A European importer sells small drones under the shop brands of a large retail chain. It wants a foldable camera quadcopter for beginners, who fly it indoors and in calm gardens between 0 and 40 °C. It must travel in a small case and be ready without tools. A finger caught by a rotor must not be cut.

The chain reopens the price every year, so the importer wants few tools to pay for and cheap spares. The maker is a toy moulder with its own tool room. Its presses run one material at a time, and its people assemble by hand with small screwdrivers.

The camera may be aimed before take-off. Packs are swapped by hand, cannot go in upside down and charge outside the aircraft. The importer's propeller guards push in on a fixed tongue; their hoops will be made to suit the finished rotors.

| Need | Target or limit |
|---|---|
| Volume | 100,000 a year |
| Price ex works | 30 US dollars at most |
| Folded, pack fitted | into a case 140 x 100 x 75 mm inside |
| Flying mass | 149 g declared; never above 250 g |
| Supply | 3.7 V nominal, 22 W in hover |
| Hovering time | 15 minutes a pack |
| Full thrust, fresh pack | at least 1.5 times the weight |
| Camera | 1080p, aimed from level to straight down |
| Obstacle sensing | ahead, behind and to both sides |
| Unfolded arms | stay open at full throttle; fold with 1 N at most at the motor |
| Folding life | 1,000 times |
| Fall | 1 m onto a hard floor, still flies |
| Charging socket | micro-USB |
| Guard tongue | 8 x 3 mm |

---

**Large rotors in a small case**

The supply sets the rotors. My parts add up to 164 g, so each rotor lifts 41 g, or 0.40 N, in hover. With 122 mm rotors the air needs 1.5 W each in theory; with 80 mm rotors it needs 2.3 W. At the 45% that I expect of small blades, four 80 mm rotors would take about 21 W at the shafts, before any motor loss. That uses up the 22 W, so I take 122 mm.

The motors then stand 221 mm apart on the diagonal, and the arms must fold. A rigid propeller on a folded front arm would stick out 61 mm behind its motor and make the aircraft about 173 mm long. So each blade swings on its own pivot, 5.2 mm from the shaft, and lies back along the arm. A swinging blade also gives way when it hits something, and its edges are left 0.55 mm thick.

Folded front and rear arms want the same space beside the body. Shorter arms would let the rotors overlap, so I put the arms on two levels, 23.8 mm apart. The rear pair folds forward first; its rotors top out at 28.1 mm above the ground, under a nose floor at 29.5. The front pair folds back above them. The high front motors stand on legs, and the tail stands on two skids under the body.

Folded, the aircraft is about 122 mm long, 87 mm wide over the rear blades and 67 mm high over the sensor dome.

**Keeping an arm open**

Each arm turns on a 3 x 12 mm steel pin, pressed into the lower body and steadied at its top by the upper shell. Full thrust is 0.77 N at 75 mm, or 58 N mm. Shared between pin ends about 9.6 mm apart, that is 6 N at each, once the pin has leaned about 0.15 mm to the end of its slot in the shell. The arm's bore has 0.06 mm of play over 7 mm, which lets the motor move by about 0.6 mm; the pin's lean adds about 1.2 mm.

The motor's reaction, 9.4 N mm at full throttle, tries to fold the arm. A friction hinge would loosen with wear, so I use a detent: a bowed steel spring lifts an acetal washer, whose two teeth enter notches under the arm. The spring is 0.2 mm thick, 3.6 mm wide at its crown and 12.8 mm long. Its rate is 48EI/L³, about 10 N/mm, which gives 3.1 N at rest and 7.3 N as the teeth pass. The crown then bears (7.3 × 12.8/4)/(3.6 × 0.2²/6), or 970 MPa, about where full-hard 301 yields, so the strip needs a harder temper. On 50° ramps at 3.45 mm radius, with friction of 0.2, the arm moves off at about 20 N mm and folds at just under 50. That is twice the reaction, yet only 0.6 N at the motor.

The notches are set slightly aside, so that the teeth rest on a flank and press the arm onto its stop, both open and folded.

**Motors, amps and minutes**

Hover takes an estimated 6,450 rpm and 4.95 mN m per rotor. A bought 1503 brushless motor wound for 3,200 rpm/V reaches 11,840 rpm unloaded at 3.7 V and gives 3.0 mN m per ampere. Direct drive therefore works, and I need no gears. Two 2 x 5 mm bearings carry the shaft. At full throttle on a fresh cell I expect 8,900 rpm, 9.4 mN m and 3.4 A a motor. Thrust follows speed squared: (8,900/6,450)² is 1.9 times the weight.

The whole aircraft should draw 5.9 A in hover, or 21.8 W. A 1,500 mAh cell would last 15.3 minutes if drained flat; with 15% left in it, 13. A 2,000 mAh cell might reach the time, but adds about 11 g to a mass that is already over, and needs a longer or thicker pack. At 175 g the hover draw would also rise to about 21.8 × (175/164)^1.5 = 24 W, or 6.5 A, over the 22 W supply. With 15% left in the cell, 1.7 Ah would then last 15.7 minutes, too close to promise before a hover test. I stay with the 33 g cell unless the importer chooses otherwise.

The pack is 70 x 29 x 21 mm and slides in from the tail. Bevels on its upper edges match the bay and refuse it upside down. A latch cut free in its floor holds it, and a bulkhead keeps the cell off the charge board in a crash. It meets the aircraft through a 15 A blade connector.

**What the price decides**

- One arm moulding serves the front left and rear right corners, and its mirror image the other two. Four different arms would need two more tools.
- The camera is tilted by hand. A servo would add a motor, a driver and wiring for something that may be set before take-off. An O-ring on one trunnion should hold the angle.
- One infrared receiver in a dome above the turret sees all round, and four emitters pulse in turn. Four receivers would say no more.
- The shells, arms, camera housing and turret housing are ABS, and 32 of the small screws are the same 1.7 x 5 mm type.

**Mouldings**

At this volume the plastic pieces are injection moulded. ABS walls are mostly 1.0 to 1.15 mm, with 0.5 to 1° of draft. Where mould halves shut on each other along tall edges, such as the mouth of the battery tunnel, the edge leans by 3.2° so that the steel does not rub. Hubs and blades are nylon, for toughness. The presses run one material at a time, so the TPE feet are pushed into the legs and the polycarbonate light guide is a piece behind the nose bezel. The click spring is stamped from extra-hard 301 stainless strip, and the foam pad over the cell is die-cut.

The two large shells will not shrink alike. The four slots for the hinge pins in the upper shell are 3.04 mm wide and 3.3 mm long and point at the middle of the body, so they centre the shell and still let it differ in size.

Each guard socket is 8.2 x 3.1 mm, with ribs 7.8 mm apart that grip the 8 mm tongue.

**Leads that fold with the arms**

Three leads run from each motor through a channel in its arm, come up beside the hinge and make a slack loop to a clip on the body. Sliding contacts would wear and cost more. The leads are soldered to the main board, which stands on four posts on the deck over the battery. The board's sockets have two, four and five pins, so no lead fits the wrong one. The video module's three plugs are alike and must be keyed or marked. The deck has 15 holes and the belly 21 slots to let heat out.

**Putting it together**

Motors go into the arms, then the arm covers and feet. The lower body takes the battery plug, camera and belly cover from below, then pins, springs, washers and arms from above. Boards, nose and key follow. The turret is already screwed to the upper shell, and its lead is long enough to plug in with the shell held clear. Eight screws from below close the shells; propellers and pack come last.

Blades change by two screws a rotor, packs without tools. A new motor means opening the body and unsoldering three leads. That works against cheap spares, but connectors would add twelve contacts: which does the importer prefer?

**Check against the brief**

- Case: met, 122 x 87 x 67 mm; arms and blades open by hand, without tools.
- Mass: 149 g missed, at 164 g; the 250 g limit is met. With walls already about 1 mm thick I see no cheap way to lose 15 g: can the importer declare 164 g?
- Supply: 21.8 W at 3.7 V against 22 rests on estimated efficiency, so it isn't shown. If a hover test reads more, the blades or winding must change.
- Hovering time: missed, about 13 minutes. Will the importer take that, or the 2,000 mAh cell with its bigger pack, 175 g and 24 W, for 15.7 minutes that a hover test must still confirm?
- Full thrust: met by calculation, 1.9 times the weight on a fresh pack.
- Camera: met, 1080p module and 0 to 90°; the O-ring's grip is to be tested in flight.
- Obstacle sensing: all four directions are covered; range to be tested.
- Arms: 0.6 N to fold, met by calculation. Open, 20 N mm faces 9.4, and about 15 as the rotors speed up (5 A each). Losing 0.1 mm of the spring's 0.3 mm preload leaves 13, so the hinge's heights need tolerances before release.
- 1,000 folds: to be tested, for the leads, the washer's teeth and the harder spring.
- 1 m fall and finger contact: to be tested. If a leg breaks, its 1 mm wall must grow; if the blades cut, with tips at up to 57 m/s, their edges must.
- 0 to 40 °C: to be tested; the motor bridges on the main board are the hot spot. Their losses must be worked out first, as the pack leaves only 0.4 mm under the deck's holes.
- Pack: keyed by 2 mm bevels with 0.4 mm of headroom, met. It charges outside the aircraft by micro-USB; the notches for that socket are drawn, the socket isn't in the model yet.
- Guard tongue: fits; grip to be tested.
- Volume: moulding and stamping suit 100,000 a year.
- Price: not costed, which must be done before tools are ordered. The shared arms, hand tilt, single receiver and common ABS and screws serve it.

One more weakness: the key only puts the electronics to sleep. Pulling the pack is the only hard disconnect, so the main board still needs a real switch.

The model below still declares 149 g and carries the 1,500 mAh cell. I would not release it until the importer has answered these questions, because a bigger pack also changes the bay and its tools.

design.py (build123d, millimetres) builds the pieces and their assembly, and ends with product, the parts list, where each made piece names the folder of its shop programs. Its other words: bodies: what moves as one, the first standing still; joins: how the copies of a body hold; joints: a tree, each at 0 in the pose drawn; after: joints that move first; holds_by: the pair that keeps a setting, or hand, or load; lifted: off the floor for this move; stops: copies that meet at the end of a range; followers: pushed along until they touch; springs: their two ends; cables: drawn only; order: each copy with the way it comes from, and how far; show: about six seconds of the product at work; comes_out: pulls right out; limbs: a latch, tab or flap that bends as part of its piece; yearly: how many are made in a year; spec: the ratings, loads, sizes and flows of such a product; drives: what moves each axis; tools: tool points with their payload; balances: it walks, flies, swims or balances. Part 1 of 3:

FILE: design.py
"""Folding camera quadcopter with four brushless motors and an obstacle turret. Nose toward -y, its left side toward +x."""
import functools
import math
from bisect import bisect

from build123d import *


# ---- mouldings and screws
WALL, THIN, SKIN, DRAFT = 1.1, 1.0, 1.15, 1.0
SHUT_OFF = 3.2  # lean of the edges along which the halves of a mould shut on each other
CORNER_R, ROOT_R = 0.55, 0.35  # inside corners between walls, and at the roots of ribs
SCREW_D, PILOT_D, CLEAR_D, BOSS_D = 1.7, 1.35, 1.9, 3.6  # thread-forming screws and their bosses
WELL_D, WELL_BORE, WELL_FLOOR, PILOT_DEEP = 5.6, 3.6, 1.0, 4.8  # sunk screw seats

# ---- axes
ARM_SWEEP, ARM_REACH, ARM_OFFSET = 27.5, 74.8, 5.0  # the beam lies ARM_OFFSET beside its pivot
FRONT_PIVOT, REAR_PIVOT = (20.0, -31.8, 31.6), (21.4, 31.7, 7.8)  # z: the lower edge of the arm
FRONT_FOLD, REAR_FOLD = 115.5, 116.0
TILT_Y, TILT_Z, TILT, TILT_RANGE = -53.0, 19.0, 30, 90
BLADE_PIVOT, BLADE_SWING = 5.2, 124

# ---- body: half outlines are corners (x, y, radius), side outlines corners (y, z) or (y, z, radius)
RIM_Z, TAIL_Y = 39.0, 49.7
NOSE = [(0, -71, 62), (17.8, -66.9, 5), (29, -35.3, 10)]
SHELL_PLAN = [*NOSE, (19.5, -10.8, 3), (18.6, 14, 150), (17, 43, 100), (16.4, TAIL_Y + 6, 0)]
HEAD_PLAN = [*NOSE, (21.3, -22.6, 6), (17.5, -15, 0)]
TRUNK_FRONT, TRUNK_END = -33.5, 47.7
TRUNK_PLAN = [(17.9, TRUNK_FRONT, 1.6), (19.8, -11, 60), (19.2, 13, 150), (17.2, TRUNK_END - 0.2, 0)]
BRACKET_PLAN = [(11, 6, 0), (18.6, 6, 0), (20.9, 17.6, 5), (28.1, 31.6, 2.6), (22.6, 43.4, 1.6), (13, 43.4, 0)]
ROOF = [  # y, crown z, edge of the middle panel (x, z), ridge (x, z), rim (x, z)
    (-72, 42.0, 15.0, 41.0, 17.8, 41.1, 19.0, 40.8),
    (-66, 43.5, 14.8, 42.5, 17.4, 42.6, 18.6, 42.3),
    (-59, 44.9, 12.5, 44.1, 16.2, 44.9, 20.6, 42.5),
    (-47, 46.9, 8.5, 46.5, 13.2, 48.1, 24.8, 42.5),
    (-35, 47.9, 10.3, 47.4, 14.0, 48.3, 28.2, 42.4),
    (-23, 48.0, 11.8, 47.3, 15.4, 47.2, 24.2, 43.4),
    (-11, 47.6, 11.9, 46.9, 13.6, 46.9, 19.8, 45.4),
    (4, 46.9, 10.7, 46.2, 11.9, 46.6, 19.0, 45.0),
    (22, 45.9, 9.7, 45.3, 10.9, 46.0, 18.2, 44.4),
    (39, 44.8, 8.8, 44.4, 10.0, 45.2, 17.3, 43.6),
    (43, 44.2, 8.6, 43.8, 9.8, 44.6, 17.1, 42.9),
    (46, 42.6, 8.5, 42.2, 9.7, 43.0, 17.0, 41.1),
    (52, 36.4, 8.3, 36.0, 9.5, 36.8, 16.8, 34.9),
]
CHIN_Z, CHIN_BEVEL, HEAD_SEAM, BRACKET_SEAM = 29.5, 2.0, 36.6, 15.6
SLOT_LOW, SLOT_HIGH, BEZEL_END = 33.8, 39.4, -50.3
BEZEL_TOP = [(-90, 41.3), (-64, 40.6), (BEZEL_END, 38.7, 1)]
BEZEL_LOW = [(-90, 33.5), (-64, 33.5), (BEZEL_END, 34.2, 1)]
FLANK_SEAM = [(-12.3, 33), (-7.5, 33, 3), (10.5, BRACKET_SEAM, 3), (TRUNK_END - 0.1, BRACKET_SEAM), (TAIL_Y - 1.3, 30.3), (70, 30.3)]
SHELL_SEAM = [*BEZEL_TOP, (BEZEL_END + 0.1, HEAD_SEAM), (-46.3, HEAD_SEAM), (-46.2, SLOT_HIGH), (-30, SLOT_HIGH), (-20, 40.8), (-12.6, 41.2), *FLANK_SEAM]
BODY_SEAM = [*BEZEL_LOW, (BEZEL_END + 0.1, HEAD_SEAM), (-44.5, HEAD_SEAM), (-44.4, SLOT_LOW), (-12.4, SLOT_LOW), *FLANK_SEAM]
BELLY_Z, BELLY_SEAM, BELLY_STEP, BELLY_END = 7.6, 10.4, 13.4, 43.4  # belly
BAY_HALF, BAY_LOW, BAY_HIGH, BAY_FRONT = 14.8, BELLY_Z + WALL, 30.3, -20.6  # bay for the 70 x 29 x 21 pack
DECK_Z, FLOOR_Z = BAY_HIGH + WALL, CHIN_Z + WALL
BRACKET_EAVE, BRACKET_TOP, RIM_R = 18.4, 21.4, 0.8
FLANK_RIBS = (-1, 7)  # back the shell where a hand grips it
SKID_X, SKID_Y = 16.0, 29.5
KEY_Y, KEY_SIZE, KEY_R, KEY_STOP, KEY_PLAY, KEY_TRAVEL = 22.4, 9.6, 2.6, 43.4, 0.3, 0.15


def both(*spots):
    """Each spot (x, y) and its mirror image."""
    return [(side * x, y) for x, y in spots for side in (1, -1)]


# ---- screw places in the body
HEAD_SCREWS, HEAD_SEAT = both((19.3, -47), (12.8, -25.6)), 35.5
BRACKET_SCREWS, BRACKET_FLOOR = both((18.2, 21.3), (18.1, 40.1)), BAY_LOW + WALL
BELLY_SCREWS, BELLY_SEAT = both((8.8, -28.8)), 17.0
CRADLE_SCREWS, CHIN_SCREWS, CHIN_SEAT = both((5, -38.8)), both((11, -38.8)), 17.0
PLUG_SCREWS, PLUG_EAR = both((6.8, -24.1)), 1.0
BOARD_SCREWS, VIDEO_SCREWS = both((10.6, -18.8), (10.6, 34.8)), both((9.3, -50.5))

# ---- boards and modules
BOARD_W, BOARD_L, BOARD_T, BOARD_Y, BOARD_Z, BOARD_HOLE = 27, 60, 1.0, 8.0, 36.0, 2.0
VIDEO_W, VIDEO_L, VIDEO_Y, VIDEO_Z = 23, 17, -50.5, 35.4
LAMP_W, LAMP_H, LAMP_Y, SMALL_BOARD_T = 24, 9, -61.8, 0.8
FLOW_Y, FLOW_SEAT, FLOW_BARREL = -25.5, 11.2, 5.0
VIDEO_SOCKETS, VIDEO_MOUTH = {"camera": -7.5, "flow": 0, "link": 7.5}, 8.0
LEAD_HOLE, CAMERA_SLOT = (0, -30.4), (2.4, 6.2, 1, -14.3, -40.3)  # each passes a plug of the video module
BOARD_TOP, SWITCH_W, SWITCH_L, SWITCH_H = BOARD_Z + BOARD_T, 4.2, 3.2, 2.5
SOCKETS = {"video": (6.2, -12.5), "lamp": (-6.2, -12.5), "turret": (0, -6.2)}  # JST SH, pins at 1.0
SOCKET_PINS = {"video": 5, "lamp": 2, "turret": 4}  # no two alike, so that no lead fits another's socket; the video link leaves its fifth pin empty
SUPPLY_PADS = [(2.2, -19.3), (-2.2, -19.3)]
PHASE_X, FRONT_PHASE_Y, REAR_PHASE_Y, PHASE_PITCH = 12.1, 1.5, 26.0, 4.0
FRONT_CLIP, REAR_CLIP, CLIP_GAP, SLEEVE_L = (9.5, -30.5, 42.5), (15.7, 26.5, 35.4), 3.1, 3.5  # grip the motor leads
FRONT_LOOP = 12.5  # how far the front leads' slack reaches ahead of their clip; the folding arm winds it round the hinge
AERIAL_PAD, LAMP_LEAD = (12, 18.8), (-5.6, 2.3)

# ---- arm: z from its lower edge, x from its pivot
ARM_W, ARM_H, ARM_RIDGE, TONGUE_Z, RING_R = 10.0, 7.5, 10.0, 2.5, 4.7
RIDGE_FOOT, RIDGE_START, RAMP_START, RAMP_END = 11.5, 15.5, 12.2, 15.4
PIN_D, PIN_L, PIN_Z, PIN_BOSS_D, COLLAR_TOP = 3.0, 12, -0.3, 5.0, 9.5  # hinge: a steel pin from the lower body into the shell
PIN_TIGHT, PIN_SLIP, PIN_SLOT, PIN_RUN = 2.96, 3.04, 3.3, 3.06  # its hole in the body, its slot in the shell (wide, long) and its hole in the arm
ROOT_WALL, WAY_W, WAY_ANGLE, WAY_R, WAY_FLOOR, WAY_ROOF = 2.6, 3.0, 30, 5.0, 4.0, 5.4  # the leads' way through the tongue
TONGUE = [(-2.5, -3.98, 0), (7, -ARM_W, 4), (RAMP_END + 3, -ARM_W, 0), (RAMP_END + 3, 0, 0), (10.5, 0, 6), (2.2, 4.15, 0)]
WASHER_D, WASHER_BORE, WASHER_T, WASHER_Z, TAB_W, TAB_R = 8.8, 5.2, 0.8, 1.5, 2.4, 5.8  # click washer
TOOTH_H, TOOTH_TIP, TOOTH_FLANK, NOTCH_H = 0.6, 0.9, 40, 0.7  # its two teeth and the arm's notches
CLICK = WASHER_Z + WASHER_T + TOOTH_H - TONGUE_Z  # how deep the teeth stand in the notches
SPRING_T, SPRING_L, SPRING_SLOT, SPRING_Z, SPRING_CROWN, SPRING_FREE, SPRING_BOW = 0.2, 12.8, 6.8, 0.7, 0.6, 0.9, 10  # click spring; its crown fitted and free, and the length of its arc
POD_D, POD_FLOOR, POD_CUP, POD_BLEND = 20.5, 4.3, 4.2, 3.0
POD_SCREWS, BEAM_SCREW, POD_SEAT, BEAM_SEAT = [(1.7, 6.3), (1.7, -6.3)], (-46, 0), -2.4, 0.6  # from the motor's axis
GUARD_W, GUARD_H, GUARD_END, GUARD_CRUSH = 8.2, 3.1, 4.0, 0.2  # socket for the 8 x 3 tongue of a propeller guard
LEG_X, LEG_TOP, LEG_TIP, LEG_R, FOOT_H = 4.9, 7.8, 5.8, 1.7, 1.5

# ---- 1503 motor, z from the underside of its base
BELL_D, BELL_LOW, BELL_TOP, BELL_WALL, BELL_ROOF, SHAFT_D = 18.5, 3.8, 10.4, 0.6, 1.8, 2.0
STATOR_D, STATOR_H, STATOR_Z, SLOTS, POLES, TUBE_D, MOTOR_PCD = 15, 3, 4.6, 9, 12, 6.2, 9.4  # inside
MOTOR_THREAD, MOTOR_PITCH = 1.6, 0.35  # M1.6 in base and bell
BEARING_D, BEARING_H, BEARING_Z = 5.0, 2.0, (0, 6.0)  # MR52

# ---- propeller, z from the top of the bell
ROOT_D, ROOT_H, HUB_POST_D, HUB_LOW, HUB_TOP, HUB_SEAT, HUB_LOBE = 5.8, 3.5, 3.6, 3.7, 5.5, 4.3, 6.2
BLADE = [  # from the pivot; leading and trailing edge: distance aside, height; thickness
    (2.2, 1.5, 1.5, 2.4, 1.3, 1.6),
    (4.5, 3.4, 2.9, 3.1, 0.9, 1.4),
    (10, 6.3, 5.3, 4.3, 0.4, 1.2),
    (17, 6.7, 7.3, 4.5, -0.8, 1.1),
    (26, 6.3, 8.4, 4.3, -1.1, 1.0),
    (36, 5.6, 8.2, 4.0, -0.4, 0.9),
    (47, 4.6, 6.3, 3.7, 0.8, 0.85),
    (54, 3.6, 4.1, 3.5, 1.8, 0.8),
    (56, 2.8, 3.1, 3.3, 2.1, 0.75),
]
BLADE_EDGE, BLADE_CAMBER = 0.55, 0.045

# ---- camera and its cradle
CAMERA_W, CAMERA_H, CAMERA_FRONT, CAMERA_R, FACE_W, FACE_H, FACE_T, LENS_X = 22.6, 15.4, 7.8, 2.6, 17.6, 12.0, 1.2, -5.0
AXLE_D, AXLE_BORE, O_RING_X, FLAG_X, FLAG_T, CAMERA_SCREW_X = 5.5, 2.6, 12.8, 14.2, 2.6, 5.0  # trunnions
CHEEK_IN, CHEEK_EDGE, CHEEK_OUT, CHEEK_R, CRADLE_WEB, CRADLE_BACK = 11.6, 16.0, 17.4, 8.0, -44.2, -33.7
PANEL_R, PANEL_END, PANEL_H = 5.6, -35.4, 0.35  # the raised panel on each cheek

# ---- turret: y and z from its middle
TURRET_Y, TURRET_Z, TURRET_L, TURRET_H, TURRET_BAND, TURRET_HALF = -20.2, 57.2, 29.4, 11.8, 6.0, 10.8
PORT_D, PORT_STEP, PORT_RING, PINHOLE_Y = 3.6, 4.8, 7.2, -7.6
DOME_D, DOME_Y, DOME_Z = 4.6, 2.9, 7.3
NECK = [(1.6, -8.6, 1), (6.3, 7.4, 1), (5, 10, 1), (0, 10.2, 0)]
NECK_SEAT, NECK_SCREW_Y, NECK_LEAD_Y, NECK_GATE_Y = 46.9, -2.6, 4.65, -8.05  # seat, screw, lead and gate
TURRET_BOARD_W, TURRET_BOARD_L, TURRET_BOARD_Z = 13, 26.6, -3.7
EMITTERS = [(0, -6.6, 0), (0, 6.6, 180), (3.7, DOME_Y, 90), (-3.7, DOME_Y, 270)]  # x, y, heading from -y
EMITTER_PITCH, EMITTER_HOLE, DOME_PITCH, DOME_HOLE, DOME_SOCKET_H, TAIL = 2.54, 0.8, 1.27, 0.6, 4.3, 0.7  # leads, and their tails under the board

# ---- battery: y from its front, z from its underside
PACK_L, PACK_W, PACK_H, PACK_SEAM, PACK_WALL = 70, 29, 21, 14.8, 1.1
PACK_Z, PACK_KEY, PACK_NOSE = BAY_LOW + 0.2, 2.0, 1.5  # bevels: the lid's long edges key the pack, the nose leads it in
WELD_W, WELD_H = 0.5, 0.35  # energy director
PACK_GATE_X = 7.2  # the gates' scars stand on the front face, between the contacts and the stop
CELL_L, CELL_W, CELL_H, CELL_Y, CELL_Z = 50, 24, 14, 18.55, 3.7
CHARGER_W, CHARGER_L, CHARGER_Y, CHARGER_RIBS, USB_Y = 26.4, 16, 9.2, (3.2, 15.6), 9.4
USB_NOTCH_W, USB_NOTCH_H = 8.4, 0.5  # in the tray's rim, for the flange of the micro-USB B socket
BULKHEAD_Y, CELL_LEAD_Z, THERMISTOR_Y = 17.85, 10.3, 23
LATCH_ROOT, LATCH_END, LATCH_W, LATCH_T, LATCH_CATCH, LATCH_BARB, LATCH_SWING = 42, 67, 13.6, 2.0, 61.5, 1.3, 4.4
THUMB_H, LIP_H = 5.5, 3.5  # the latch's pad and the fixed lip behind it, under the floor
CONTACT_PITCH, CONTACT_Z, CELL_PADS, THERMISTOR_PADS = 4.4, PACK_SEAM + 2.1, both((4.6, 14.6)), both((0.8, 15.6))

BASE = (Align.CENTER, Align.CENTER, Align.MIN)


# ======================================================================== shapes that the pieces are built from
def slope(degrees):
    return math.tan(math.radians(degrees))


def turned(x, y, degrees):
    c, s = math.cos(math.radians(degrees)), math.sin(math.radians(degrees))
    return x * c - y * s, x * s + y * c


def whole(half):
    """A half outline (x >= 0, running toward +y) and its mirror image, counter-clockwise."""
    return [*half, *((-x, y, r) for x, y, r in reversed(half) if x)]


def oblong(width, length, radius=0.0, x=0.0, y=0.0):
    return [(x + a * width / 2, y + b * length / 2, radius) for a, b in ((-1, -1), (1, -1), (1, 1), (-1, 1))]


def outline(corners, inset=0.0, plane=Plane.XY):
    """The face inside counter-clockwise corners (x, y, radius), moved in by inset."""
    ends = []
    for k, (x, y, radius) in enumerate(corners):
        here = Vector(x, y)
        come = (here - Vector(*corners[k - 1][:2])).normalized()
        go = (Vector(*corners[(k + 1) % len(corners)][:2]) - here).normalized()
        turn = math.atan2(come.cross(go).Z, come.dot(go))
        inward = Vector(-come.Y - go.Y, come.X + go.X).normalized()
        here += inward * (inset / math.cos(turn / 2))
        if radius:
            r = math.copysign(max(radius - inset * math.copysign(1, turn), 0.3), turn)
            reach = r * math.tan(turn / 2)
            ends.append((here - come * reach, here + inward * (r / math.cos(turn / 2) - r), here + go * reach))
        else:
            ends.append((here,))
    edges = []
    for k, points in enumerate(ends):
        if len(points) == 3:
            edges.append(Edge.make_three_point_arc(*points))
        edges.append(Edge.make_line(points[-1], ends[(k + 1) % len(ends)][0]))
    return plane * Face(Wire(edges))


def stack(corners, *levels, plane=Plane.XY):
    """One outline lofted straight through levels (height, inset): drafted walls and bevels."""
    with BuildPart() as lofted:
        loft([outline(corners, inset, plane.offset(height)) for height, inset in levels], ruled=True)
    return lofted.part


def drafted(corners, start, end, inset=0.0, draft=DRAFT, plane=Plane.XY):
    """A prism that narrows from start toward end."""
    return stack(corners, (start, inset), (end, inset + abs(end - start) * slope(draft)), plane=plane)


def block(x0, x1, y0, y1, z0, z1):
    return Solid.make_box(abs(x1 - x0), abs(y1 - y0), abs(z1 - z0), Plane((min(x0, x1), min(y0, y1), min(z0, z1))))


def peg(x, y, start, end, d, draft=0.0, plane=Plane.XY):
    """A round post or hole, d across at start and wider by its draft toward end."""
    seat = Plane(plane.from_local_coords((x, y, start)), z_dir=plane.z_dir * math.copysign(1, end - start))
    length = abs(end - start)
    return Solid.make_cone(d / 2, d / 2 + length * slope(draft), length, seat) if draft else Solid.make_cylinder(d / 2, length, seat)


def rounded(points):
    """Corners (u, v, radius) from points with or without a radius."""
    return [(*point, 0)[:3] for point in points]


def under(line, drop=0.0, plane=Plane.YZ, reach=120.0):
    """All that lies below a side outline."""
    with BuildPart() as below:
        extrude(outline([(line[0][0], -60, 0), (line[-1][0], -60, 0), *((u, z - drop, r) for u, z, r in rounded(line)[::-1])], 0, plane), amount=reach, both=True)
    return below.part


def pair(shape):
    return [shape, shape.mirror(Plane.YZ)]


def coved(room, mouth, radius=CORNER_R):
    """A room that is open at the level mouth, with its floor and its corners rounded."""
    with BuildPart() as hollow:
        add(room)
        fillet(hollow.edges().filter_by(lambda edge: abs(edge.center().Z - mouth) > 0.01), radius)
    return hollow.part


def rooted(feature, floor, radius=ROOT_R):
    """A boss or rib that is sunk into a level floor or ceiling, with a fillet round its root."""
    box = feature.bounding_box()
    into = math.copysign(1, floor - box.center().Z)
    plate = lambda spare: block(box.min.X - spare, box.max.X + spare, box.min.Y - spare, box.max.Y + spare, floor, floor + into * spare)
    with BuildPart() as post:
        add(plate(2))
        add(feature)
        fillet(post.faces().filter_by(Plane.XY).sort_by(lambda face: abs(face.center().Z - floor))[0].inner_wires().edges(), radius)
        add(plate(3), mode=Mode.SUBTRACT)
    return post.part


def pilot(x, y, mouth, end, plane=Plane.XY):
    """The cored hole in which a screw forms its thread."""
    return peg(x, y, mouth, end, PILOT_D, -0.8, plane)


def well(x, y, mouth, seat, plane=Plane.XY):
    """A sunk screw seat: its cup, and the holes for head and shank."""
    top = seat + math.copysign(WELL_FLOOR, seat - mouth)
    past = mouth - math.copysign(0.5, seat - mouth)
    holes = [peg(x, y, seat, past, WELL_BORE, DRAFT, plane), peg(x, y, seat, top, CLEAR_D, 0, plane)]
    return peg(x, y, top, mouth + math.copysign(0.5, seat - mouth), WELL_D, DRAFT, plane), holes


def bore(x, y, mouth, end, d, lead_in):
    """A pin's hole with a chamfer at its mouth."""
    return peg(x, y, mouth, end, d) + peg(x, y, mouth + math.copysign(lead_in, end - mouth), mouth, d, 45)


def blend(rows, at):
    """The row at a station, on curves through the given rows that never overshoot them."""
    rates = [[(v - u) / (b[0] - a[0]) for u, v in zip(a, b)] for a, b in zip(rows, rows[1:])]
    slopes = [rates[0], *([2 * p * q / (p + q) if p * q > 0 else 0 for p, q in zip(a, b)] for a, b in zip(rates, rates[1:])), rates[-1]]
    k = min(max(bisect([r[0] for r in rows], at) - 1, 0), len(rows) - 2)
    step = rows[k + 1][0] - rows[k][0]
    t = (at - rows[k][0]) / step
    return [(1 + 2 * t) * (1 - t) ** 2 * a + t * (1 - t) ** 2 * step * p + t * t * (3 - 2 * t) * b + t * t * (t - 1) * step * q
            for a, b, p, q in zip(rows[k], rows[k + 1], slopes[k], slopes[k + 1])]


# ======================================================================== the skin of the body
def roof_section(y, wall):
    """Across the back at y: a crowned middle panel, a softened step up to each ridge, and the wings that fall to the rim."""
    _, crown, xa, za, xb, zb, xc, zc = blend(ROOF, y)
    rise = (blend(ROOF, y + 0.5)[1] - blend(ROOF, y - 0.5)[1])
    drop = wall * math.hypot(1.05, rise)
    foot, ridge, rim = Vector(xa, y, za - drop), Vector(xb, y, zb - drop), Vector(xc, y, zc - drop)
    wing = (rim - ridge).normalized()
    rim += wing * 3
    panel = Vector(xa, 0, 2 * (za - crown)).normalized()
    soft = (ridge - foot) * 0.3
    a0, b1 = foot - panel * soft.length, ridge + wing * soft.length
    bulge = (b1 + rim) / 2 + Vector(0, 0, 0.02 * (rim - b1).length)
    half = [[a0, foot, foot + soft], [foot + soft, ridge - soft], [ridge - soft, ridge, b1], [b1, bulge, rim], [rim, Vector(rim.X, y, 5)]]
    other = [[Vector(-p.X, p.Y, p.Z) for p in reversed(run)] for run in reversed(half)]
    runs = [[other[-1][-1], Vector(0, y, 2 * (crown - drop) - a0.Z), a0], *half, [half[-1][-1], other[0][0]], *other]
    return Wire([Edge.make_bezier(*run) if len(run) == 3 else Edge.make_line(*run) for run in runs])


@functools.cache
def canopy(wall=0.0, radius=0.0):
    """The top of the body as one solid; with a wall, the room inside it."""
    first, last, count = ROOF[0][0], ROOF[-1][0], 32
    with BuildPart() as skin:
        add(Solid.make_loft([roof_section(first + (last - first) * k / (count - 1), wall) for k in range(count)]))
        add(drafted(whole(SHELL_PLAN), 10, 55, wall - (RIM_Z - 10) * slope(DRAFT)), mode=Mode.INTERSECT)
        with BuildSketch(Plane.YZ):  # the tail leans forward
            Polygon((TAIL_Y + 3.9 - wall, 9), (70, 9), (70, 56), (TAIL_Y - 4.7 - wall, 56), align=None)
        extrude(amount=30, both=True, mode=Mode.SUBTRACT)
        if radius:  # the rim is blended
            flanks = skin.faces().filter_by(lambda face: abs(face.normal_at().Z) < 0.05)
            fillet(flanks.edges().filter_by(lambda edge: edge.bounding_box().min.Z > BAY_HIGH), radius)
    return skin.part


def bracket_front(wall):
    """What lies ahead of the blunt front of a rear bracket."""
    y = BELLY_STEP + wall
    return extrude(outline(rounded([(0, 0), (y + 0.3, 0), (y, BRACKET_SEAM), (y + 0.8, 24), (0, 24)]), 0, Plane.YZ), amount=40, mode=Mode.PRIVATE)


@functools.cache
def bracket_roof(wall=0.0):
    """The upper half of the left rear hinge bracket."""
    eave, top = BRACKET_EAVE - 0.4 * wall, BRACKET_TOP - wall
    with BuildPart() as jaw:
        add(stack(BRACKET_PLAN, (BRACKET_SEAM - 1, wall - 0.02), (eave, wall + 0.05), (top + 0.4, wall + 2.6 - 0.5 * wall)))
        add(under([(10, top + 1.2), (32, top - 2.1)], plane=Plane.XZ), mode=Mode.INTERSECT)
        add(bracket_front(wall), mode=Mode.SUBTRACT)
    return jaw.part


def pivot_place(rear, side, turn=0.0):
    """The axis of a hinge, at the arm's lower edge; side 1 is the drone's left."""
    x, y, z = REAR_PIVOT if rear else FRONT_PIVOT
    return Location((side * x, y, z), (0, 0, turn))


def hinge_place(rear, side):
    """Where an open arm lies."""
    heading = ARM_SWEEP if rear else -ARM_SWEEP
    return pivot_place(rear, side, heading if side > 0 else 180 - heading)


def hand(rear, side):
    """1 for an A arm, which folds counter-clockwise, -1 for a B arm."""
    return -side if rear else side


def hinge_slot(rear):
    """The room that the tongue of a left arm sweeps; its two ends are the stops."""
    fold = REAR_FOLD if rear else FRONT_FOLD
    fan = [(0, 0, 0), *TONGUE[:3], (*turned(22, -5, fold / 2), 0), *((*turned(x, y, fold), r) for x, y, r in TONGUE[3:])]
    lean = SHUT_OFF if rear else 0.6
    room = drafted(fan, TONGUE_Z - 0.3, ARM_H + 1, 0.3 * slope(lean) - 0.023, -lean)
    return hinge_place(rear, 1) * (room.mirror(Plane.XZ) if rear else room)


def hinge_seat(rear):
    """Two forks on the floor at a left hinge: the ends of the click spring lie in them, and the washer's tabs slide above these."""
    floor = (BAY_LOW - REAR_PIVOT[2] if rear else FLOOR_Z - FRONT_PIVOT[2]) - 0.3
    with BuildPart() as forks:
        for way in (1, -1):
            add(drafted(oblong(TAB_W + 4.4, 1.4, 0, 0, way * (TAB_R - 0.3)), TONGUE_Z - 0.3, floor, 0, -0.6))
            add(drafted(oblong(TAB_W + WALL, 1.6, 0, 0, way * (SPRING_L / 2 - 0.3)), SPRING_Z, floor - 0.1, 0, -0.6))
    return (pivot_place(rear, 1) * forks.part) & (bracket_tray if rear else head)(WALL / 2)


def spring_room(rear):
    with BuildPart() as room:
        with BuildSketch(Plane.XY.offset(SPRING_Z)):
            Circle(WASHER_D / 2 + 0.15)
            Rectangle(TAB_W + 0.06, SPRING_L + 0.4)
        extrude(amount=TONGUE_Z - SPRING_Z)
    return pivot_place(rear, 1) * room.part


def hinge_post(rear):
    """The boss in which a left hinge pin stands. The rear one bulges out of the floor."""
    x, y, z = REAR_PIVOT if rear else FRONT_PIVOT
    with BuildPart() as post:
        boss = peg(x, y, z + TONGUE_Z - 0.1, (BAY_LOW if rear else FLOOR_Z) - 0.4, PIN_BOSS_D)
        add([boss, peg(x, y, z + PIN_Z - THIN, BAY_LOW - 0.3, PIN_BOSS_D, 10)] if rear else rooted(boss, FLOOR_Z))
    return post.part


def hinge_socket(rear):
    """The boss that takes the top of a left hinge pin; the spring lifts the arm's collar against it."""
    x, y, z = REAR_PIVOT if rear else FRONT_PIVOT
    low = z + COLLAR_TOP + 0.05
    with BuildPart() as socket:
        add(peg(x, y, low, low + 10, PIN_BOSS_D, DRAFT))
        if not rear:  # a rib ties it to the nearest screw's boss
            dx, dy = HEAD_SCREWS[2][0] - x, HEAD_SCREWS[2][1] - y
            add(Location((x + dx / 2, y + dy / 2, 0), (0, 0, math.degrees(math.atan2(dy, dx)))) * drafted(oblong(math.hypot(dx, dy), THIN), low + 0.6, low + 10, 0, -0.6))
    return socket.part


def pin_hole(rear):
    x, y, z = REAR_PIVOT if rear else FRONT_PIVOT
    return bore(x, y, z + TONGUE_Z - 0.1, z + PIN_Z, PIN_TIGHT, 0.3)


def pin_slot(rear):
    """For the top of a left hinge pin. All four slots point at the middle of the body: they centre the shell, however differently the two mouldings shrink."""
    x, y, _ = REAR_PIVOT if rear else FRONT_PIVOT
    mouth = COLLAR_TOP + 0.05
    with BuildPart() as slot:
        with BuildSketch(Plane.XY.offset(mouth + 0.3)) as section:
            SlotOverall(PIN_SLOT, PIN_SLIP)
        extrude(amount=PIN_Z + PIN_L + 0.2 - mouth - 0.3)
        extrude(section.sketch, amount=-0.3, taper=-45)  # lead-in
    return pivot_place(rear, 1, math.degrees(math.atan2(y, x))) * slot.part


def neck_plan():
    return [(x, y + TURRET_Y, r) for x, y, r in whole(NECK)]


def make_upper_shell():
    with BuildPart() as shell:
        add([canopy(0, RIM_R), *pair(bracket_roof())])
        add([canopy(SKIN, CORNER_R), *pair(bracket_roof(SKIN))], mode=Mode.SUBTRACT)
        add(under(SHELL_SEAM), mode=Mode.SUBTRACT)
        with BuildPart(mode=Mode.PRIVATE) as inside:  # bosses, seats and ribs
            add([peg(x, y, HEAD_SEAT + WELL_FLOOR, 50, BOSS_D, DRAFT) for x, y in HEAD_SCREWS])
            add(pair(hinge_socket(False)))
            add([peg(x, y, BRACKET_EAVE - 1, 50, BOSS_D + 0.1, 0.8) for x, y in BRACKET_SCREWS])  # these bosses run on up the flank
            add(drafted(neck_plan(), NECK_SEAT - WELL_FLOOR, 50, -1.2, -1))
            add(drafted(oblong(KEY_SIZE + 2.4, KEY_SIZE + 2.4, KEY_R + 1.2, 0, KEY_Y), KEY_STOP, 50, 0, -1))
            add([drafted(oblong(1.25, 4, 0, x, LAMP_Y - 0.4), FLOOR_Z + LAMP_H + 0.1, 50, 0, -0.6) for x in (-8.4, 8.4)])
            add(pair(drafted(oblong(2, THIN, 0, BAY_HALF + 1.2, TRUNK_END - 1.4), BRACKET_SEAM + 0.2, 50, 0, -0.5)))  # flank the battery at the mouth of its bay
            add(canopy(THIN / 2), mode=Mode.INTERSECT)
        add(inside.part)
        with BuildPart(mode=Mode.PRIVATE) as bracket:  # the same in the left rear bracket
            add([peg(x, y, BRACKET_FLOOR, 24, BOSS_D - 0.2, DRAFT) for x, y in BRACKET_SCREWS if x > 0])
            add(hinge_socket(True))
            add(bracket_roof(THIN / 2) + block(15, 30, 15, 45, 5, BRACKET_SEAM - 0.5), mode=Mode.INTERSECT)
            add(block(0, 17.2, 25, 38, 0, 30), mode=Mode.SUBTRACT)
        add(pair(bracket.part))
        add([pilot(x, y, HEAD_SEAT, HEAD_SEAT + WELL_FLOOR + 6) for x, y in HEAD_SCREWS], mode=Mode.SUBTRACT)
        add([pilot(x, y, BRACKET_FLOOR, BRACKET_FLOOR + 6) for x, y in BRACKET_SCREWS], mode=Mode.SUBTRACT)
        add([*pair(pin_slot(False)), *pair(pin_slot(True))], mode=Mode.SUBTRACT)
        add(drafted(neck_plan(), NECK_SEAT, 50, -0.15, -1), mode=Mode.SUBTRACT)
        with BuildSketch(Plane.XY.offset(40)):
            with Locations((0, KEY_Y)):
                RectangleRounded(KEY_SIZE + 0.4, KEY_SIZE + 0.4, KEY_R + 0.2)
            with Locations((0, TURRET_Y + NECK_SCREW_Y)):
                Circle(CLEAR_D / 2)
            with Locations((0, TURRET_Y + NECK_LEAD_Y)):
                RectangleRounded(6.4, 3.6, 1)
            with Locations((0, TURRET_Y + NECK_GATE_Y + 0.3)):  # room for the scar of the turret's gate
                RectangleRounded(2, 1.6, 0.5)
        extrude(amount=10, mode=Mode.SUBTRACT)
    return shell.part


def trunk(start, end, inset=0.0, draft=0.6, plan=TRUNK_PLAN):
    """The hull below the shoulders; it narrows downward from the slots."""
    return drafted(whole(plan), start, end, inset + (SLOT_LOW - start) * slope(0.6), draft)


def head(wall=0.0):
    lean = (RIM_Z - HEAD_SEAM) * slope(DRAFT)
    return stack(whole(HEAD_PLAN), (CHIN_Z + wall, CHIN_BEVEL + 0.4 * wall), (CHIN_Z + CHIN_BEVEL + 0.4 * wall, wall + 0.06), (HEAD_SEAM + 1, wall - lean))


def bracket_tray(wall=0.0):
    """The lower half of the left rear hinge bracket."""
    return stack(BRACKET_PLAN, (BELLY_Z + wall, 1.1 + 0.5 * wall), (BELLY_Z + 1.6 + 0.4 * wall, wall + 0.12), (BRACKET_SEAM + wall, wall)) - bracket_front(wall)


def ear_plan(x, y):
    """An ear of the belly cover that reaches under the left bracket."""
    return [(BAY_HALF - 3, y - 1.9, 0), (x + 1.9, y - 1.9, 1.8), (x + 1.9, y + 1.9, 1.8), (BAY_HALF - 3, y + 1.9, 0)]


def pack_key(z, drop=0.0):
    """All that lies under the two long bevels of a pack whose underside is at z."""
    peak = z + PACK_H + PACK_W / 2 - PACK_KEY
    return under([(-20, peak - 20), (0, peak), (20, peak - 20)], drop, Plane.XZ)


def bay():
    """Its upper corners are filled: they guide the pack's bevels, and refuse a pack that is upside down."""
    return drafted(oblong(2 * BAY_HALF + 0.2, 80, 0, 0, BAY_FRONT + 45), BELLY_Z - 1, BAY_HIGH, draft=0.55) & pack_key(PACK_Z + 0.2)


def before_mouth():
    """All that lies ahead of the leaning mouth of the battery tunnel, or under the seam behind it."""
    foot, top = BELLY_END - 0.1, 60
    return under([(-100, top), (foot - (top - BRACKET_SEAM) * slope(SHUT_OFF), top), (foot, BRACKET_SEAM), (100, BRACKET_SEAM)])


def rear_lead_way():
    """Two ribs up the outside of the left bay wall, between which the leads run; their tops are the clip."""
    x, y, z = REAR_CLIP
    with BuildPart() as ribs:
        for side in (1, -1):
            add(drafted(oblong(1.6, WALL, 0, x - 0.15, y + side * (CLIP_GAP + WALL) / 2), z + SLEEVE_L / 2, BAY_LOW - 0.3, 0, -0.6))
        add(drafted(oblong(WALL, CLIP_GAP + WALL, 0, x - 1.45, y), BOARD_Z - 1.6, DECK_Z - 0.3, 0, -0.6))  # ties them above the deck
    return ribs.part - bay()


def make_lower_body():
    with BuildPart() as body:
        add([head(), trunk(SLOT_LOW, BELLY_SEAM), *pair(bracket_tray())])
        add(under(BODY_SEAM), mode=Mode.INTERSECT)
        add(stack(oblong(2 * BAY_HALF + 2.4, BELLY_END - BELLY_STEP - 1, 0, 0, (BELLY_END + BELLY_STEP + 1) / 2), (BELLY_Z, 0.1), (BELLY_SEAM + 0.5, 0)))
        add(drafted(oblong(2 * BAY_HALF + 2.4, 52, 0, 0, BELLY_END - 26), 14, DECK_Z, draft=0.6) & before_mouth())  # battery tunnel
        with BuildPart(mode=Mode.PRIVATE) as top_room:
            add(head(WALL))
            levels = top_room.edges().filter_by(lambda edge: abs((edge @ 1 - edge @ 0).Z) < 0.01)
            fillet(levels.filter_by_position(Axis.Z, CHIN_Z, SLOT_LOW), CORNER_R)  # both edges of the chin's bevel
            add(trunk(SLOT_LOW + 1, FLOOR_Z, WALL + 0.1, 1))
            add(block(-30, 30, BAY_FRONT - 1.4, 60, 0, DECK_Z), mode=Mode.SUBTRACT)
        with BuildPart(mode=Mode.PRIVATE) as low_room:
            add(trunk(BELLY_Z, BAY_HIGH + 1, WALL - 0.1, 0.6, [(*TRUNK_PLAN[0][:2], 2.4), *TRUNK_PLAN[1:]]))
            add(under([(-40, CHIN_Z), (BAY_FRONT - 0.2, CHIN_Z), (BAY_FRONT - 0.1, BAY_HIGH), (-6.5, BAY_HIGH), (10.3, 14.1), (BELLY_STEP - 0.3, 14.1), (BELLY_STEP - 0.1, 0)]), mode=Mode.INTERSECT)
            add(pair(drafted(oblong(12, 1.4, 0, 15.7, BAY_FRONT - 0.7), BAY_HIGH + 1, 16, -0.02, 0.55)), mode=Mode.SUBTRACT)  # the stops of the battery stay
            fillet(low_room.edges().filter_by(lambda edge: edge.center().Z > 17 and (abs(edge.center().X) > BAY_HALF - 2 or edge.center().Y < TRUNK_FRONT + 2)), CORNER_R)
            add(bay())
        add([top_room.part, low_room.part], mode=Mode.SUBTRACT)
        add(pair(bracket_tray(WALL) & coved(drafted(oblong(20, 60, 0, BAY_HALF + 11.1, 30), BRACKET_SEAM + 2, BAY_LOW), BRACKET_SEAM + 2)), mode=Mode.SUBTRACT)
        add(pair(rear_lead_way()))
        with BuildPart(mode=Mode.PRIVATE) as left:  # inside
            x, y = turned(8.3, 2.2, FRONT_FOLD - ARM_SWEEP)
            add(peg(FRONT_PIVOT[0] + x, FRONT_PIVOT[1] + y, HEAD_SEAM, FLOOR_Z - 0.3, 2.6, DRAFT))  # stop of the folded front arm
            x, y = turned(4.2, 9.3, ARM_SWEEP)
            add(peg(REAR_PIVOT[0] + x, REAR_PIVOT[1] + y - 0.2, BRACKET_SEAM, BAY_LOW - 0.3, 2.2, DRAFT) & bracket_tray(0.2))  # stop of the open rear arm
            add(drafted(oblong(1.2, 7.6, 0, 18.8, -16.6), SLOT_HIGH + 0.9, FLOOR_Z, 0, -0.6))  # the flank runs on under the shoulder
            add([stack(ear_plan(x, y), (BELLY_Z + 0.5, -0.6), (BRACKET_FLOOR, -0.6)) & block(BAY_HALF + 0.5, 30, 0, 60, 0, 20) for x, y in BRACKET_SCREWS if x > 0])
            add(rooted(drafted(oblong(2.2, 3.2, 0, LAMP_W / 2, LAMP_Y - 0.4), FLOOR_Z + 5, FLOOR_Z - 0.3, 0, -0.6), FLOOR_Z))  # holds the lamp board
            add(rooted(drafted(oblong(1.2, 1.6, 0, 7, -65.5), 35.2, FLOOR_Z - 0.3, 0, -0.6), FLOOR_Z))  # backs the light guide
            x, y, z = FRONT_CLIP  # clip for the front leads
            add(rooted(drafted(oblong(CLIP_GAP + 2.6, 1.5, 0, x, y), z + 1.3, FLOOR_Z - 0.3, 0, -0.6), FLOOR_Z) - drafted(oblong(CLIP_GAP, 4, 0, x, y), z - 0.85, z + 2, 0, -0.6))
            add(drafted(oblong(1.8, 3, 0, x + 1.7, y + 1.9), HEAD_SEAT + WELL_FLOOR - 0.2, FLOOR_Z - 0.3, 0, -0.6))  # ties it to the screw's well
            for y in FLANK_RIBS:
                add(drafted(oblong(2.6, 1.3, 0, BAY_HALF + 1.7, y), DECK_Z - 0.3, BRACKET_SEAM, 0, -0.6) - under(FLANK_SEAM, 0.6))
            with BuildPart():  # rear skid
                loft([outline(oblong(2, 11, 0.6, SKID_X, SKID_Y + 2), 0, Plane.XY.offset(BELLY_Z + 0.2)), outline(oblong(1.6, 2.2, 0.6, SKID_X, SKID_Y))])
        add(pair(left.part))
        add([*pair(hinge_slot(False)), *pair(hinge_slot(True))], mode=Mode.SUBTRACT)
        for rear in (False, True):  # the hinges
            add(pair(hinge_seat(rear)))
            add(pair(spring_room(rear)), mode=Mode.SUBTRACT)
            add(pair(hinge_post(rear)))
            add(pair(pin_hole(rear)), mode=Mode.SUBTRACT)
        wells = [well(x, y, CHIN_Z, HEAD_SEAT) for x, y in HEAD_SCREWS]
        add([rooted(cup, FLOOR_Z) for cup, _ in wells])
        add([rooted(peg(x, y, BOARD_Z, DECK_Z - 0.3, BOSS_D, 1), DECK_Z) for x, y in BOARD_SCREWS])
        add([rooted(peg(x, y, VIDEO_Z, FLOOR_Z - 0.3, BOSS_D, 1), FLOOR_Z) for x, y in VIDEO_SCREWS + CRADLE_SCREWS + PLUG_SCREWS])
        add([rooted(peg(x, y, BELLY_SEAT + WELL_FLOOR, CHIN_Z + 0.3, BOSS_D - 0.2, DRAFT), CHIN_Z) for x, y in BELLY_SCREWS])
        add([hole for _, holes in wells for hole in holes], mode=Mode.SUBTRACT)
        add([pilot(x, y, BOARD_Z, BOARD_Z - PILOT_DEEP) for x, y in BOARD_SCREWS], mode=Mode.SUBTRACT)
        add([pilot(x, y, VIDEO_Z, VIDEO_Z - PILOT_DEEP) for x, y in VIDEO_SCREWS], mode=Mode.SUBTRACT)
        add([pilot(x, y, CHIN_Z, CHIN_Z + PILOT_DEEP) for x, y in CRADLE_SCREWS + PLUG_SCREWS], mode=Mode.SUBTRACT)
        add([pilot(x, y, BELLY_SEAT, BELLY_SEAT + 8) for x, y in BELLY_SCREWS], mode=Mode.SUBTRACT)
        add([peg(x, y, BELLY_Z, BRACKET_FLOOR, CLEAR_D) for x, y in BRACKET_SCREWS], mode=Mode.SUBTRACT)
        add([s for x, y in BRACKET_SCREWS if x > 0 for s in pair(stack(ear_plan(x, y), (BELLY_Z - 1, -0.15), (BAY_LOW, -0.15)))], mode=Mode.SUBTRACT)
        add(drafted(oblong(LAMP_W + 0.3, SMALL_BOARD_T + 0.2, 0, 0, LAMP_Y - 0.4), FLOOR_Z, FLOOR_Z + 6, 0, -0.6), mode=Mode.SUBTRACT)
        with BuildSketch(Plane.XY.offset(CHIN_Z - 1)):  # ways for leads
            with Locations(LEAD_HOLE):
                SlotOverall(9, 3.6)
            add(outline(oblong(*CAMERA_SLOT)))
        extrude(amount=2.2, mode=Mode.SUBTRACT)
        with BuildSketch(Plane.XY.offset(BAY_HIGH - 0.5)):  # the main board breathes into the bay
            with Locations((0, BOARD_Y + 2)), GridLocations(6.5, 9, 3, 5):
                Circle(2)
        extrude(amount=2, mode=Mode.SUBTRACT)
    return body.part

def make_belly_cover():
    lean = (SLOT_LOW - BELLY_SEAM) * slope(0.6)
    with BuildPart() as cover:
        add(stack(whole(TRUNK_PLAN), (BELLY_Z, lean + 2.4), (BELLY_SEAM - 0.4, lean), (BELLY_SEAM, lean)))
        add(stack(whole(TRUNK_PLAN), (BAY_LOW, lean + 2.8), (BELLY_SEAM, lean + 1.2)), mode=Mode.SUBTRACT)
        add(block(-30, 30, BELLY_STEP - 0.2, 60, 0, 20), mode=Mode.SUBTRACT)
        with BuildSketch(Plane.YZ):  # the floor of the bay, with a lead-in at its mouth
            Polygon((0, BELLY_Z), (BELLY_END, BELLY_Z), (BELLY_END, BELLY_Z + WALL / 2), (BELLY_END - 0.9, BAY_LOW), (0, BAY_LOW), align=None)
        extrude(amount=BAY_HALF, both=True)
        add([s for x, y in BRACKET_SCREWS if x > 0 for s in pair(stack(ear_plan(x, y), (BELLY_Z, 0), (BAY_LOW, 0)))])
        wells = [well(x, y, BELLY_Z, BELLY_SEAT) for x, y in BELLY_SCREWS]
        add([rooted(boss, BAY_LOW) for boss in (*(cup for cup, _ in wells), peg(0, FLOW_Y, FLOW_SEAT, BAY_LOW - 0.3, FLOW_BARREL + 2.6))])
        add([hole for _, holes in wells for hole in holes], mode=Mode.SUBTRACT)
        with BuildSketch(Plane.XY.offset(BELLY_Z)):
            with Locations((0, FLOW_Y)):
                Circle(FLOW_BARREL / 2 + 0.1)
            with Locations(*BRACKET_SCREWS):
                Circle(CLEAR_D / 2)
            with Locations(*HEAD_SCREWS[2:]):  # the driver reaches the shell's screws through these
                Circle(1.7)
            with Locations((0, 5)), GridLocations(3.2, 16, 7, 3):  # vents
                SlotOverall(12, 1.4, rotation=90)
            with Locations((0, BAY_FRONT + LATCH_CATCH - 1.5)):  # window for the battery's latch
                Rectangle(LATCH_W - 1.4, 3.6)
        extrude(amount=5, mode=Mode.SUBTRACT)
    return cover.part


def nose_band(outer, inner, low, high):
    """A band round the nose, between two insets from the skin and two side outlines."""
    with BuildPart() as band:
        add(stack(whole(HEAD_PLAN), (30, outer), (44, outer)))
        add(stack(whole(HEAD_PLAN), (30, inner), (44, inner)), mode=Mode.SUBTRACT)
        extrude(outline([*low, *reversed(high)], 0, Plane.YZ), amount=30, both=True, mode=Mode.INTERSECT)
    return band.part


def shifted(line, up, back=0.0):
    return [(y + back * (k == len(line) - 1), z + up, r) for k, (y, z, r) in enumerate(rounded(line))]


def light_strips(play):
    """The short upper and the long lower strip, as solids that run along y."""
    with BuildPart() as strips:
        for width, z in ((25, 38.5), (44.2, 36.0)):
            with BuildPart():
                faces = []
                for y, grow in ((-72, 0), (-50, 0.4)):
                    with BuildSketch(Plane.XZ.offset(-y), mode=Mode.PRIVATE) as slot:
                        with Locations((0, z)):
                            SlotOverall(width + 2 * play + grow, 1.2 + 2 * play + grow)
                    faces.append(slot.sketch.face())
                loft(faces, ruled=True)
    return strips.part


def make_bezel():
    with BuildPart() as bezel:
        add(nose_band(0.2, 1.3, shifted(BEZEL_LOW, 0.1, -0.1), shifted(BEZEL_TOP, -0.1, -0.1)))
        add(light_strips(0.06), mode=Mode.SUBTRACT)
        add(peg(0, 37.25, 70.15, 72, 0.4, 30, Plane.XZ), mode=Mode.SUBTRACT)  # the dimple between the strips
    return bezel.part


def make_light_guide():
    with BuildPart() as guide:
        add(nose_band(1.3, 2.45, shifted(BEZEL_LOW, -0.9, 0.8), shifted(BEZEL_TOP, 0.4, 0.8)))  # lies behind both rims
        add(nose_band(0.05, 1.5, shifted(BEZEL_LOW, 0), shifted(BEZEL_TOP, 0)) & light_strips(0))
    return guide.part


def make_power_key():
    top = lambda drop: under([(KEY_Y - 10, blend(ROOF, KEY_Y - 10)[1] + 0.1), (KEY_Y + 10, blend(ROOF, KEY_Y + 10)[1] + 0.1)], drop)
    cap = oblong(KEY_SIZE, KEY_SIZE, KEY_R, 0, KEY_Y)
    flange = KEY_STOP - KEY_PLAY  # the key rests on its switch, so the shell never holds that down
    cross = [drafted(oblong(*size, 0, 0, KEY_Y), BOARD_TOP + 0.9, 48, 0, -0.6) & top(SKIN / 2) for size in ((KEY_SIZE - 1.9, WALL), (WALL, KEY_SIZE - 1.9))]
    with BuildPart() as key:
        add(drafted(cap, flange, 48) & top(0))
        add(stack(cap, (flange - THIN, -1), (flange, -1)))  # flange
        add(coved((drafted(cap, flange - THIN, 48, THIN) & top(SKIN)) - cross, flange - THIN), mode=Mode.SUBTRACT)
        with BuildPart():  # a cross of ribs presses the button, and stands astride the switch until the shell is on
            add(cross)
            add(drafted(oblong(SWITCH_W + 0.2, SWITCH_L + 0.2, 0, 0, KEY_Y), BOARD_TOP + SWITCH_H, BOARD_TOP, 0, -3), mode=Mode.SUBTRACT)
        with BuildPart(mode=Mode.SUBTRACT):  # the groove that a finger finds it by
            with BuildSketch(Plane.XY.offset(flange)):
                with Locations((0, KEY_Y)):
                    Circle(3)
                    Circle(2.5, mode=Mode.SUBTRACT)
                    with Locations((0, -2)):
                        Rectangle(2.4, 3, mode=Mode.SUBTRACT)
                        Rectangle(0.5, 3.2)
            extrude(amount=5)
            add(top(0.15), mode=Mode.SUBTRACT)
    return key.part


# ======================================================================== arms
def beam_section(x, ridge, wall=0.0):
    """Across the arm: leaning sides under a gabled top."""
    half, low = ARM_W / 2 - wall, -1.0
    eave = ARM_H - 0.7 * wall if ridge > ARM_H + 0.5 else ARM_H - wall - 0.05
    corners = [(-half - slope(0.6) * (TONGUE_Z - low), low), (half + slope(0.6) * (TONGUE_Z - low), low), (half - slope(0.6) * (eave - TONGUE_Z), eave),
               (0.5, ridge - 1.1 * wall), (-0.5, ridge - 1.1 * wall), (-half + slope(0.6) * (eave - TONGUE_Z), eave)]
    return Face(Wire.make_polygon([(x, y - ARM_OFFSET, z) for y, z in corners]))


ARM_EDGE = [(-20, TONGUE_Z), (RAMP_START, TONGUE_Z), (RAMP_END, 0), (110, 0)]


def motor_screws():
    return [turned(MOTOR_PCD / 2, 0, 120 * k) for k in range(3)]


def pod_plan():
    """The pod, from the motor's axis, blended into the end of the beam."""
    with BuildSketch() as plan:
        Circle(POD_D / 2)
        Rectangle(POD_D / 2 + POD_BLEND, ARM_W - 0.2, align=(Align.MAX, Align.CENTER))
        fillet(plan.vertices().filter_by_position(Axis.X, -POD_D / 2, 0), POD_BLEND)
    return plan.sketch


def lead_channel():
    """Under the tongue. It ends outside the track of the washer's teeth, where it opens into a pocket in the top."""
    half, bend = WAY_W / 2, ARM_OFFSET / slope(WAY_ANGLE)
    skew = half * slope(WAY_ANGLE / 2)
    corners = [(*turned(WAY_R, -half, -WAY_ANGLE), 0), (bend - skew, -ARM_OFFSET - half, 6), (RAMP_END, -ARM_OFFSET - half, 0),
               (RAMP_END, half - ARM_OFFSET, 0), (bend + skew, half - ARM_OFFSET, 3), (*turned(WAY_R, half, -WAY_ANGLE), 0)]
    return drafted(corners, WAY_ROOF, -0.5, 0, -DRAFT)


def tooth(low, height, aside=0.0):
    """Across a tooth of the click washer, or a notch for it."""
    foot = TOOTH_TIP / 2 + height * slope(TOOTH_FLANK)
    return (aside - foot, low), (aside + foot, low), (aside + TOOTH_TIP / 2, low + height), (aside - TOOTH_TIP / 2, low + height)


@functools.cache
def make_arm_a():
    mx, my = ARM_REACH, -ARM_OFFSET
    ramp = [(0, ARM_H - 0.01), (RIDGE_FOOT, ARM_H - 0.01), (RIDGE_START, ARM_RIDGE), (RIDGE_START + 1, ARM_RIDGE + 1), (110, ARM_RIDGE + 1)]
    past = (NOTCH_H - CLICK) * slope(TOOTH_FLANK)  # the teeth rest on a flank, and press the arm onto its stop
    with BuildPart() as arm:
        add([peg(0, 0, TONGUE_Z, ARM_H, 2 * RING_R + 0.06, -DRAFT), drafted([*TONGUE[:2], (RAMP_END - 1, -ARM_W, 0), (RAMP_END - 1, 0, 0), *TONGUE[4:]], TONGUE_Z, ARM_H, draft=0.6)])
        with BuildPart():
            loft([beam_section(RIDGE_FOOT, ARM_RIDGE), beam_section(mx - POD_D / 2 + 1.5, ARM_RIDGE)], ruled=True)
            add(under(ramp, plane=Plane.XZ), mode=Mode.INTERSECT)
            add(peg(mx, my, ARM_H - 0.4, 12, POD_D - 0.6, 25), mode=Mode.SUBTRACT)
        with BuildPart() as pod:
            extrude(Pos(mx, my) * pod_plan(), amount=ARM_H, taper=DRAFT)
            chamfer(pod.edges().group_by(Axis.Z)[-1], 0.35)
        add(under(ARM_EDGE, plane=Plane.XZ), mode=Mode.SUBTRACT)
        sunk = [(RIDGE_FOOT + 0.6, my - 3.4, 0.3), (RIDGE_START - 0.3, my, 0.3), (RIDGE_FOOT + 0.6, my + 3.4, 0.3)]  # the triangle in the ramp
        add(drafted(sunk, ARM_H, ARM_RIDGE, 0, -3) - under(ramp, 0.35, Plane.XZ), mode=Mode.SUBTRACT)
        add(peg(0, 0, COLLAR_TOP, ARM_H - 0.5, PIN_BOSS_D, DRAFT))  # collar
        add(bore(0, 0, TONGUE_Z, 12, PIN_RUN, 0.3), mode=Mode.SUBTRACT)
        with BuildPart(mode=Mode.SUBTRACT):  # the channel for the leads
            beam = loft([beam_section(RAMP_END + 2, ARM_RIDGE, THIN), beam_section(mx - POD_D / 2, ARM_RIDGE, THIN)], ruled=True, mode=Mode.PRIVATE)
            add(coved(beam, -1) - peg(mx, my, -1, 12, POD_D + 1.4, 3))
            add([coved(lead_channel(), -0.5), coved(drafted(oblong(5.4, ARM_W - 2 * ROOT_WALL, 0, RAMP_END + 0.7, my), -0.5, ARM_H - THIN - 0.1), -0.5)])  # thick walls where the root meets its stops
            add(Rot(0, 0, -WAY_ANGLE) * drafted(oblong(3, WAY_W - 0.2, 0, WAY_R - 0.85), WAY_FLOOR, ARM_H + 0.5, 0, -DRAFT))
            add(coved(drafted(oblong(8, ARM_W - 2 * THIN - 0.3, 0, mx - POD_D / 2, my), -1, POD_FLOOR - WALL), -1))
            add(coved(peg(mx, my, -1, POD_FLOOR - WALL, POD_D - 2 * THIN, -1), -1))
        for side in (1, -1):  # the roof of the guard's socket
            add(rooted(drafted(oblong(POD_D / 2 - GUARD_END - 1, THIN, 0, mx + (POD_D / 2 + GUARD_END - 1) / 2, my + side * 2.6), 0, POD_FLOOR - 0.5, 0, -0.6), POD_FLOOR - WALL))
        add(coved(peg(mx, my, POD_FLOOR, 12, BELL_D - 0.3, 1), 12, ROOT_R), mode=Mode.SUBTRACT)  # the motor's seat
        add([rooted(peg(mx + x, my + y, POD_SEAT + WELL_FLOOR, POD_FLOOR - 0.5, BOSS_D, DRAFT), POD_FLOOR - WALL) for x, y in POD_SCREWS])
        add(peg(mx + BEAM_SCREW[0], my, BEAM_SEAT + WELL_FLOOR, ARM_RIDGE - 0.9, BOSS_D - 0.2, DRAFT))
        add([pilot(mx + x, my + y, POD_SEAT, POD_SEAT + WELL_FLOOR + PILOT_DEEP) for x, y in POD_SCREWS], mode=Mode.SUBTRACT)
        add(pilot(mx + BEAM_SCREW[0], my, BEAM_SEAT, BEAM_SEAT + WELL_FLOOR + 6), mode=Mode.SUBTRACT)
        with BuildSketch(Plane.XY.offset(POD_FLOOR - WALL - 0.1)):  # for the motor's clip, screws and leads
            with Locations((mx, my)):
                Circle(2.4)
                with Locations(*motor_screws()):
                    Circle(0.9)
                with Locations((-6.4, 0)):
                    RectangleRounded(3.4, 3.6, 1)
        extrude(amount=WALL + 0.2, mode=Mode.SUBTRACT)
        for angle, aside in ((ARM_SWEEP, past), (ARM_SWEEP - (FRONT_FOLD + REAR_FOLD) / 2, -past)):  # the notches of the detent, open and folded
            for opposite in (0, 180):
                with BuildSketch(Plane.YZ.rotated((0, 0, angle + opposite)).offset(PIN_BOSS_D / 2)):
                    Polygon(*tooth(TONGUE_Z - 0.1, NOTCH_H + 0.1, aside), align=None)
                extrude(amount=RING_R + 0.1 - PIN_BOSS_D / 2, mode=Mode.SUBTRACT)
    return arm.part


def make_arm_b():
    with BuildPart() as arm:
        add(make_arm_a())
        mirror(about=Plane.XZ, mode=Mode.REPLACE)
    return arm.part


COVER_EDGE = [(x - ARM_REACH, z) for x, z in ARM_EDGE]


def arm_cover(leg):
    """The cover under an arm, from the motor's axis: a bevelled strip, and a cup with the socket for a guard."""
    strip = lambda x, z, t: Face(Wire.make_polygon([(x, y * (ARM_W / 2 - inset), z - dz) for y, inset, dz in ((-1, 0.7, t), (1, 0.7, t), (1, 0, t - 0.5), (1, 0, 0), (-1, 0, 0), (-1, 0, t - 0.5))]))
    socket = [(0, -GUARD_W / 2 - THIN, 0), (POD_D / 2, -GUARD_W / 2 - THIN, 0), (POD_D / 2, GUARD_W / 2 + THIN, 0), (0, GUARD_W / 2 + THIN, 0)]
    outside = peg(0, 0, -POD_CUP, 0, POD_D + 4) - peg(0, 0, -POD_CUP, 0, POD_D - 3.4, 25)  # what stands inside keeps within the cup's bevel
    with BuildPart() as cover:
        loft([strip((COVER_EDGE[1][0] + COVER_EDGE[2][0]) / 2, TONGUE_Z / 2, 1.6), strip(COVER_EDGE[2][0], 0, WALL), strip(-POD_D / 2 + 2, 0, WALL)], ruled=True)
        with BuildSketch(Plane.XZ):
            Polygon((0, -POD_CUP), (POD_D / 2 - 1.5, -POD_CUP), (POD_D / 2 - 0.2, -POD_CUP + 1.8), (POD_D / 2, 0), (0, 0), align=None)
        revolve(axis=Axis.Z)
        add(drafted(socket, 0, -POD_CUP) & peg(0, 0, 0, -POD_CUP, POD_D - 0.04, -2))
        if leg:
            add(stack(oblong(LEG_TOP, LEG_TOP, LEG_R, LEG_X), (-POD_CUP + 0.2, 0), (FOOT_H - FRONT_PIVOT[2], (LEG_TOP - LEG_TIP) / 2)))
        with BuildSketch(Plane.XZ):
            Polygon((0, WALL - POD_CUP), (POD_D / 2 - 2.1, WALL - POD_CUP), (POD_D / 2 - 1.2, -POD_CUP + 2.2), (POD_D / 2 - 1.05, 0), (0, 0), align=None)
        revolve(axis=Axis.Z, mode=Mode.SUBTRACT)
        add(block(GUARD_END, POD_D, -GUARD_W / 2, GUARD_W / 2, -GUARD_H, 1), mode=Mode.SUBTRACT)
        if leg:  # hollow
            add(stack(oblong(LEG_TOP, LEG_TOP, LEG_R, LEG_X), (-POD_CUP + 1.5, THIN - 0.04), (FOOT_H - FRONT_PIVOT[2], (LEG_TOP - LEG_TIP) / 2 + THIN)), mode=Mode.SUBTRACT)
        for side in (1, -1):  # the socket's walls run inward and tie the floor to the rim
            add(drafted(oblong(4.8, WALL, 0, 6.4, side * (GUARD_W + WALL) / 2), 0, -GUARD_H - 0.2, 0.03, -0.55) - outside)
            add(peg(GUARD_END + 2, side * (GUARD_W / 2 - GUARD_CRUSH + 0.5), 0, -GUARD_H - 0.2, 1))  # a crush rib that grips the tongue
        wells = [*(well(x, y, -POD_CUP, POD_SEAT) for x, y in POD_SCREWS), well(*BEAM_SCREW, -WALL, BEAM_SEAT)]
        add([cup - outside for cup, _ in wells])
        with BuildSketch():  # ribs that locate it between the arm's walls
            with Locations((-33, 0)), GridLocations(16, ARM_W - 2 * THIN - WALL - 0.2, 2, 2):
                Rectangle(6, WALL)
        extrude(amount=1.2)
        add([hole for _, holes in wells for hole in holes], mode=Mode.SUBTRACT)
    return cover.part


def make_front_arm_cover():
    return arm_cover(leg=True)


def make_rear_arm_cover():
    return arm_cover(leg=False)


def make_foot():
    tip = oblong(LEG_TIP, LEG_TIP, LEG_R)
    with BuildPart() as foot:
        add(stack(tip, (0, 0.6), (0.5, 0.15), (FOOT_H, 0.05)))
        add(stack(tip, (FOOT_H, THIN - 0.2), (FOOT_H + 3, THIN - 0.31), (FOOT_H + 3.6, THIN + 0.2)))  # stem, squeezed 0.4 in the leg
        add(peg(0, 0, FOOT_H, FOOT_H + 3.6, 1.4, 1), mode=Mode.SUBTRACT)
    return foot.part


def tabbed_disc(length):
    with BuildSketch() as disc:
        Circle(WASHER_D / 2)
        RectangleRounded(length, TAB_W, 0.3)
        fillet(disc.vertices().filter_by_position(Axis.X, -WASHER_D / 2, WASHER_D / 2), 0.3)
    return disc.sketch


def make_click_washer():
    """Slides in the forks. Its teeth stand over the spring's crown; an arm leaves them at 20 N mm and passes them at 48."""
    with BuildPart() as washer:
        extrude(tabbed_disc(2 * TAB_R), amount=WASHER_T)
        Hole(WASHER_BORE / 2)
        for turn in (90, 270):
            with BuildSketch(Plane.YZ.rotated((0, 0, turn)).offset(PIN_BOSS_D / 2 + 0.15)):
                Polygon(*tooth(WASHER_T, TOOTH_H), align=None)
            extrude(amount=1.6)
    return washer.part
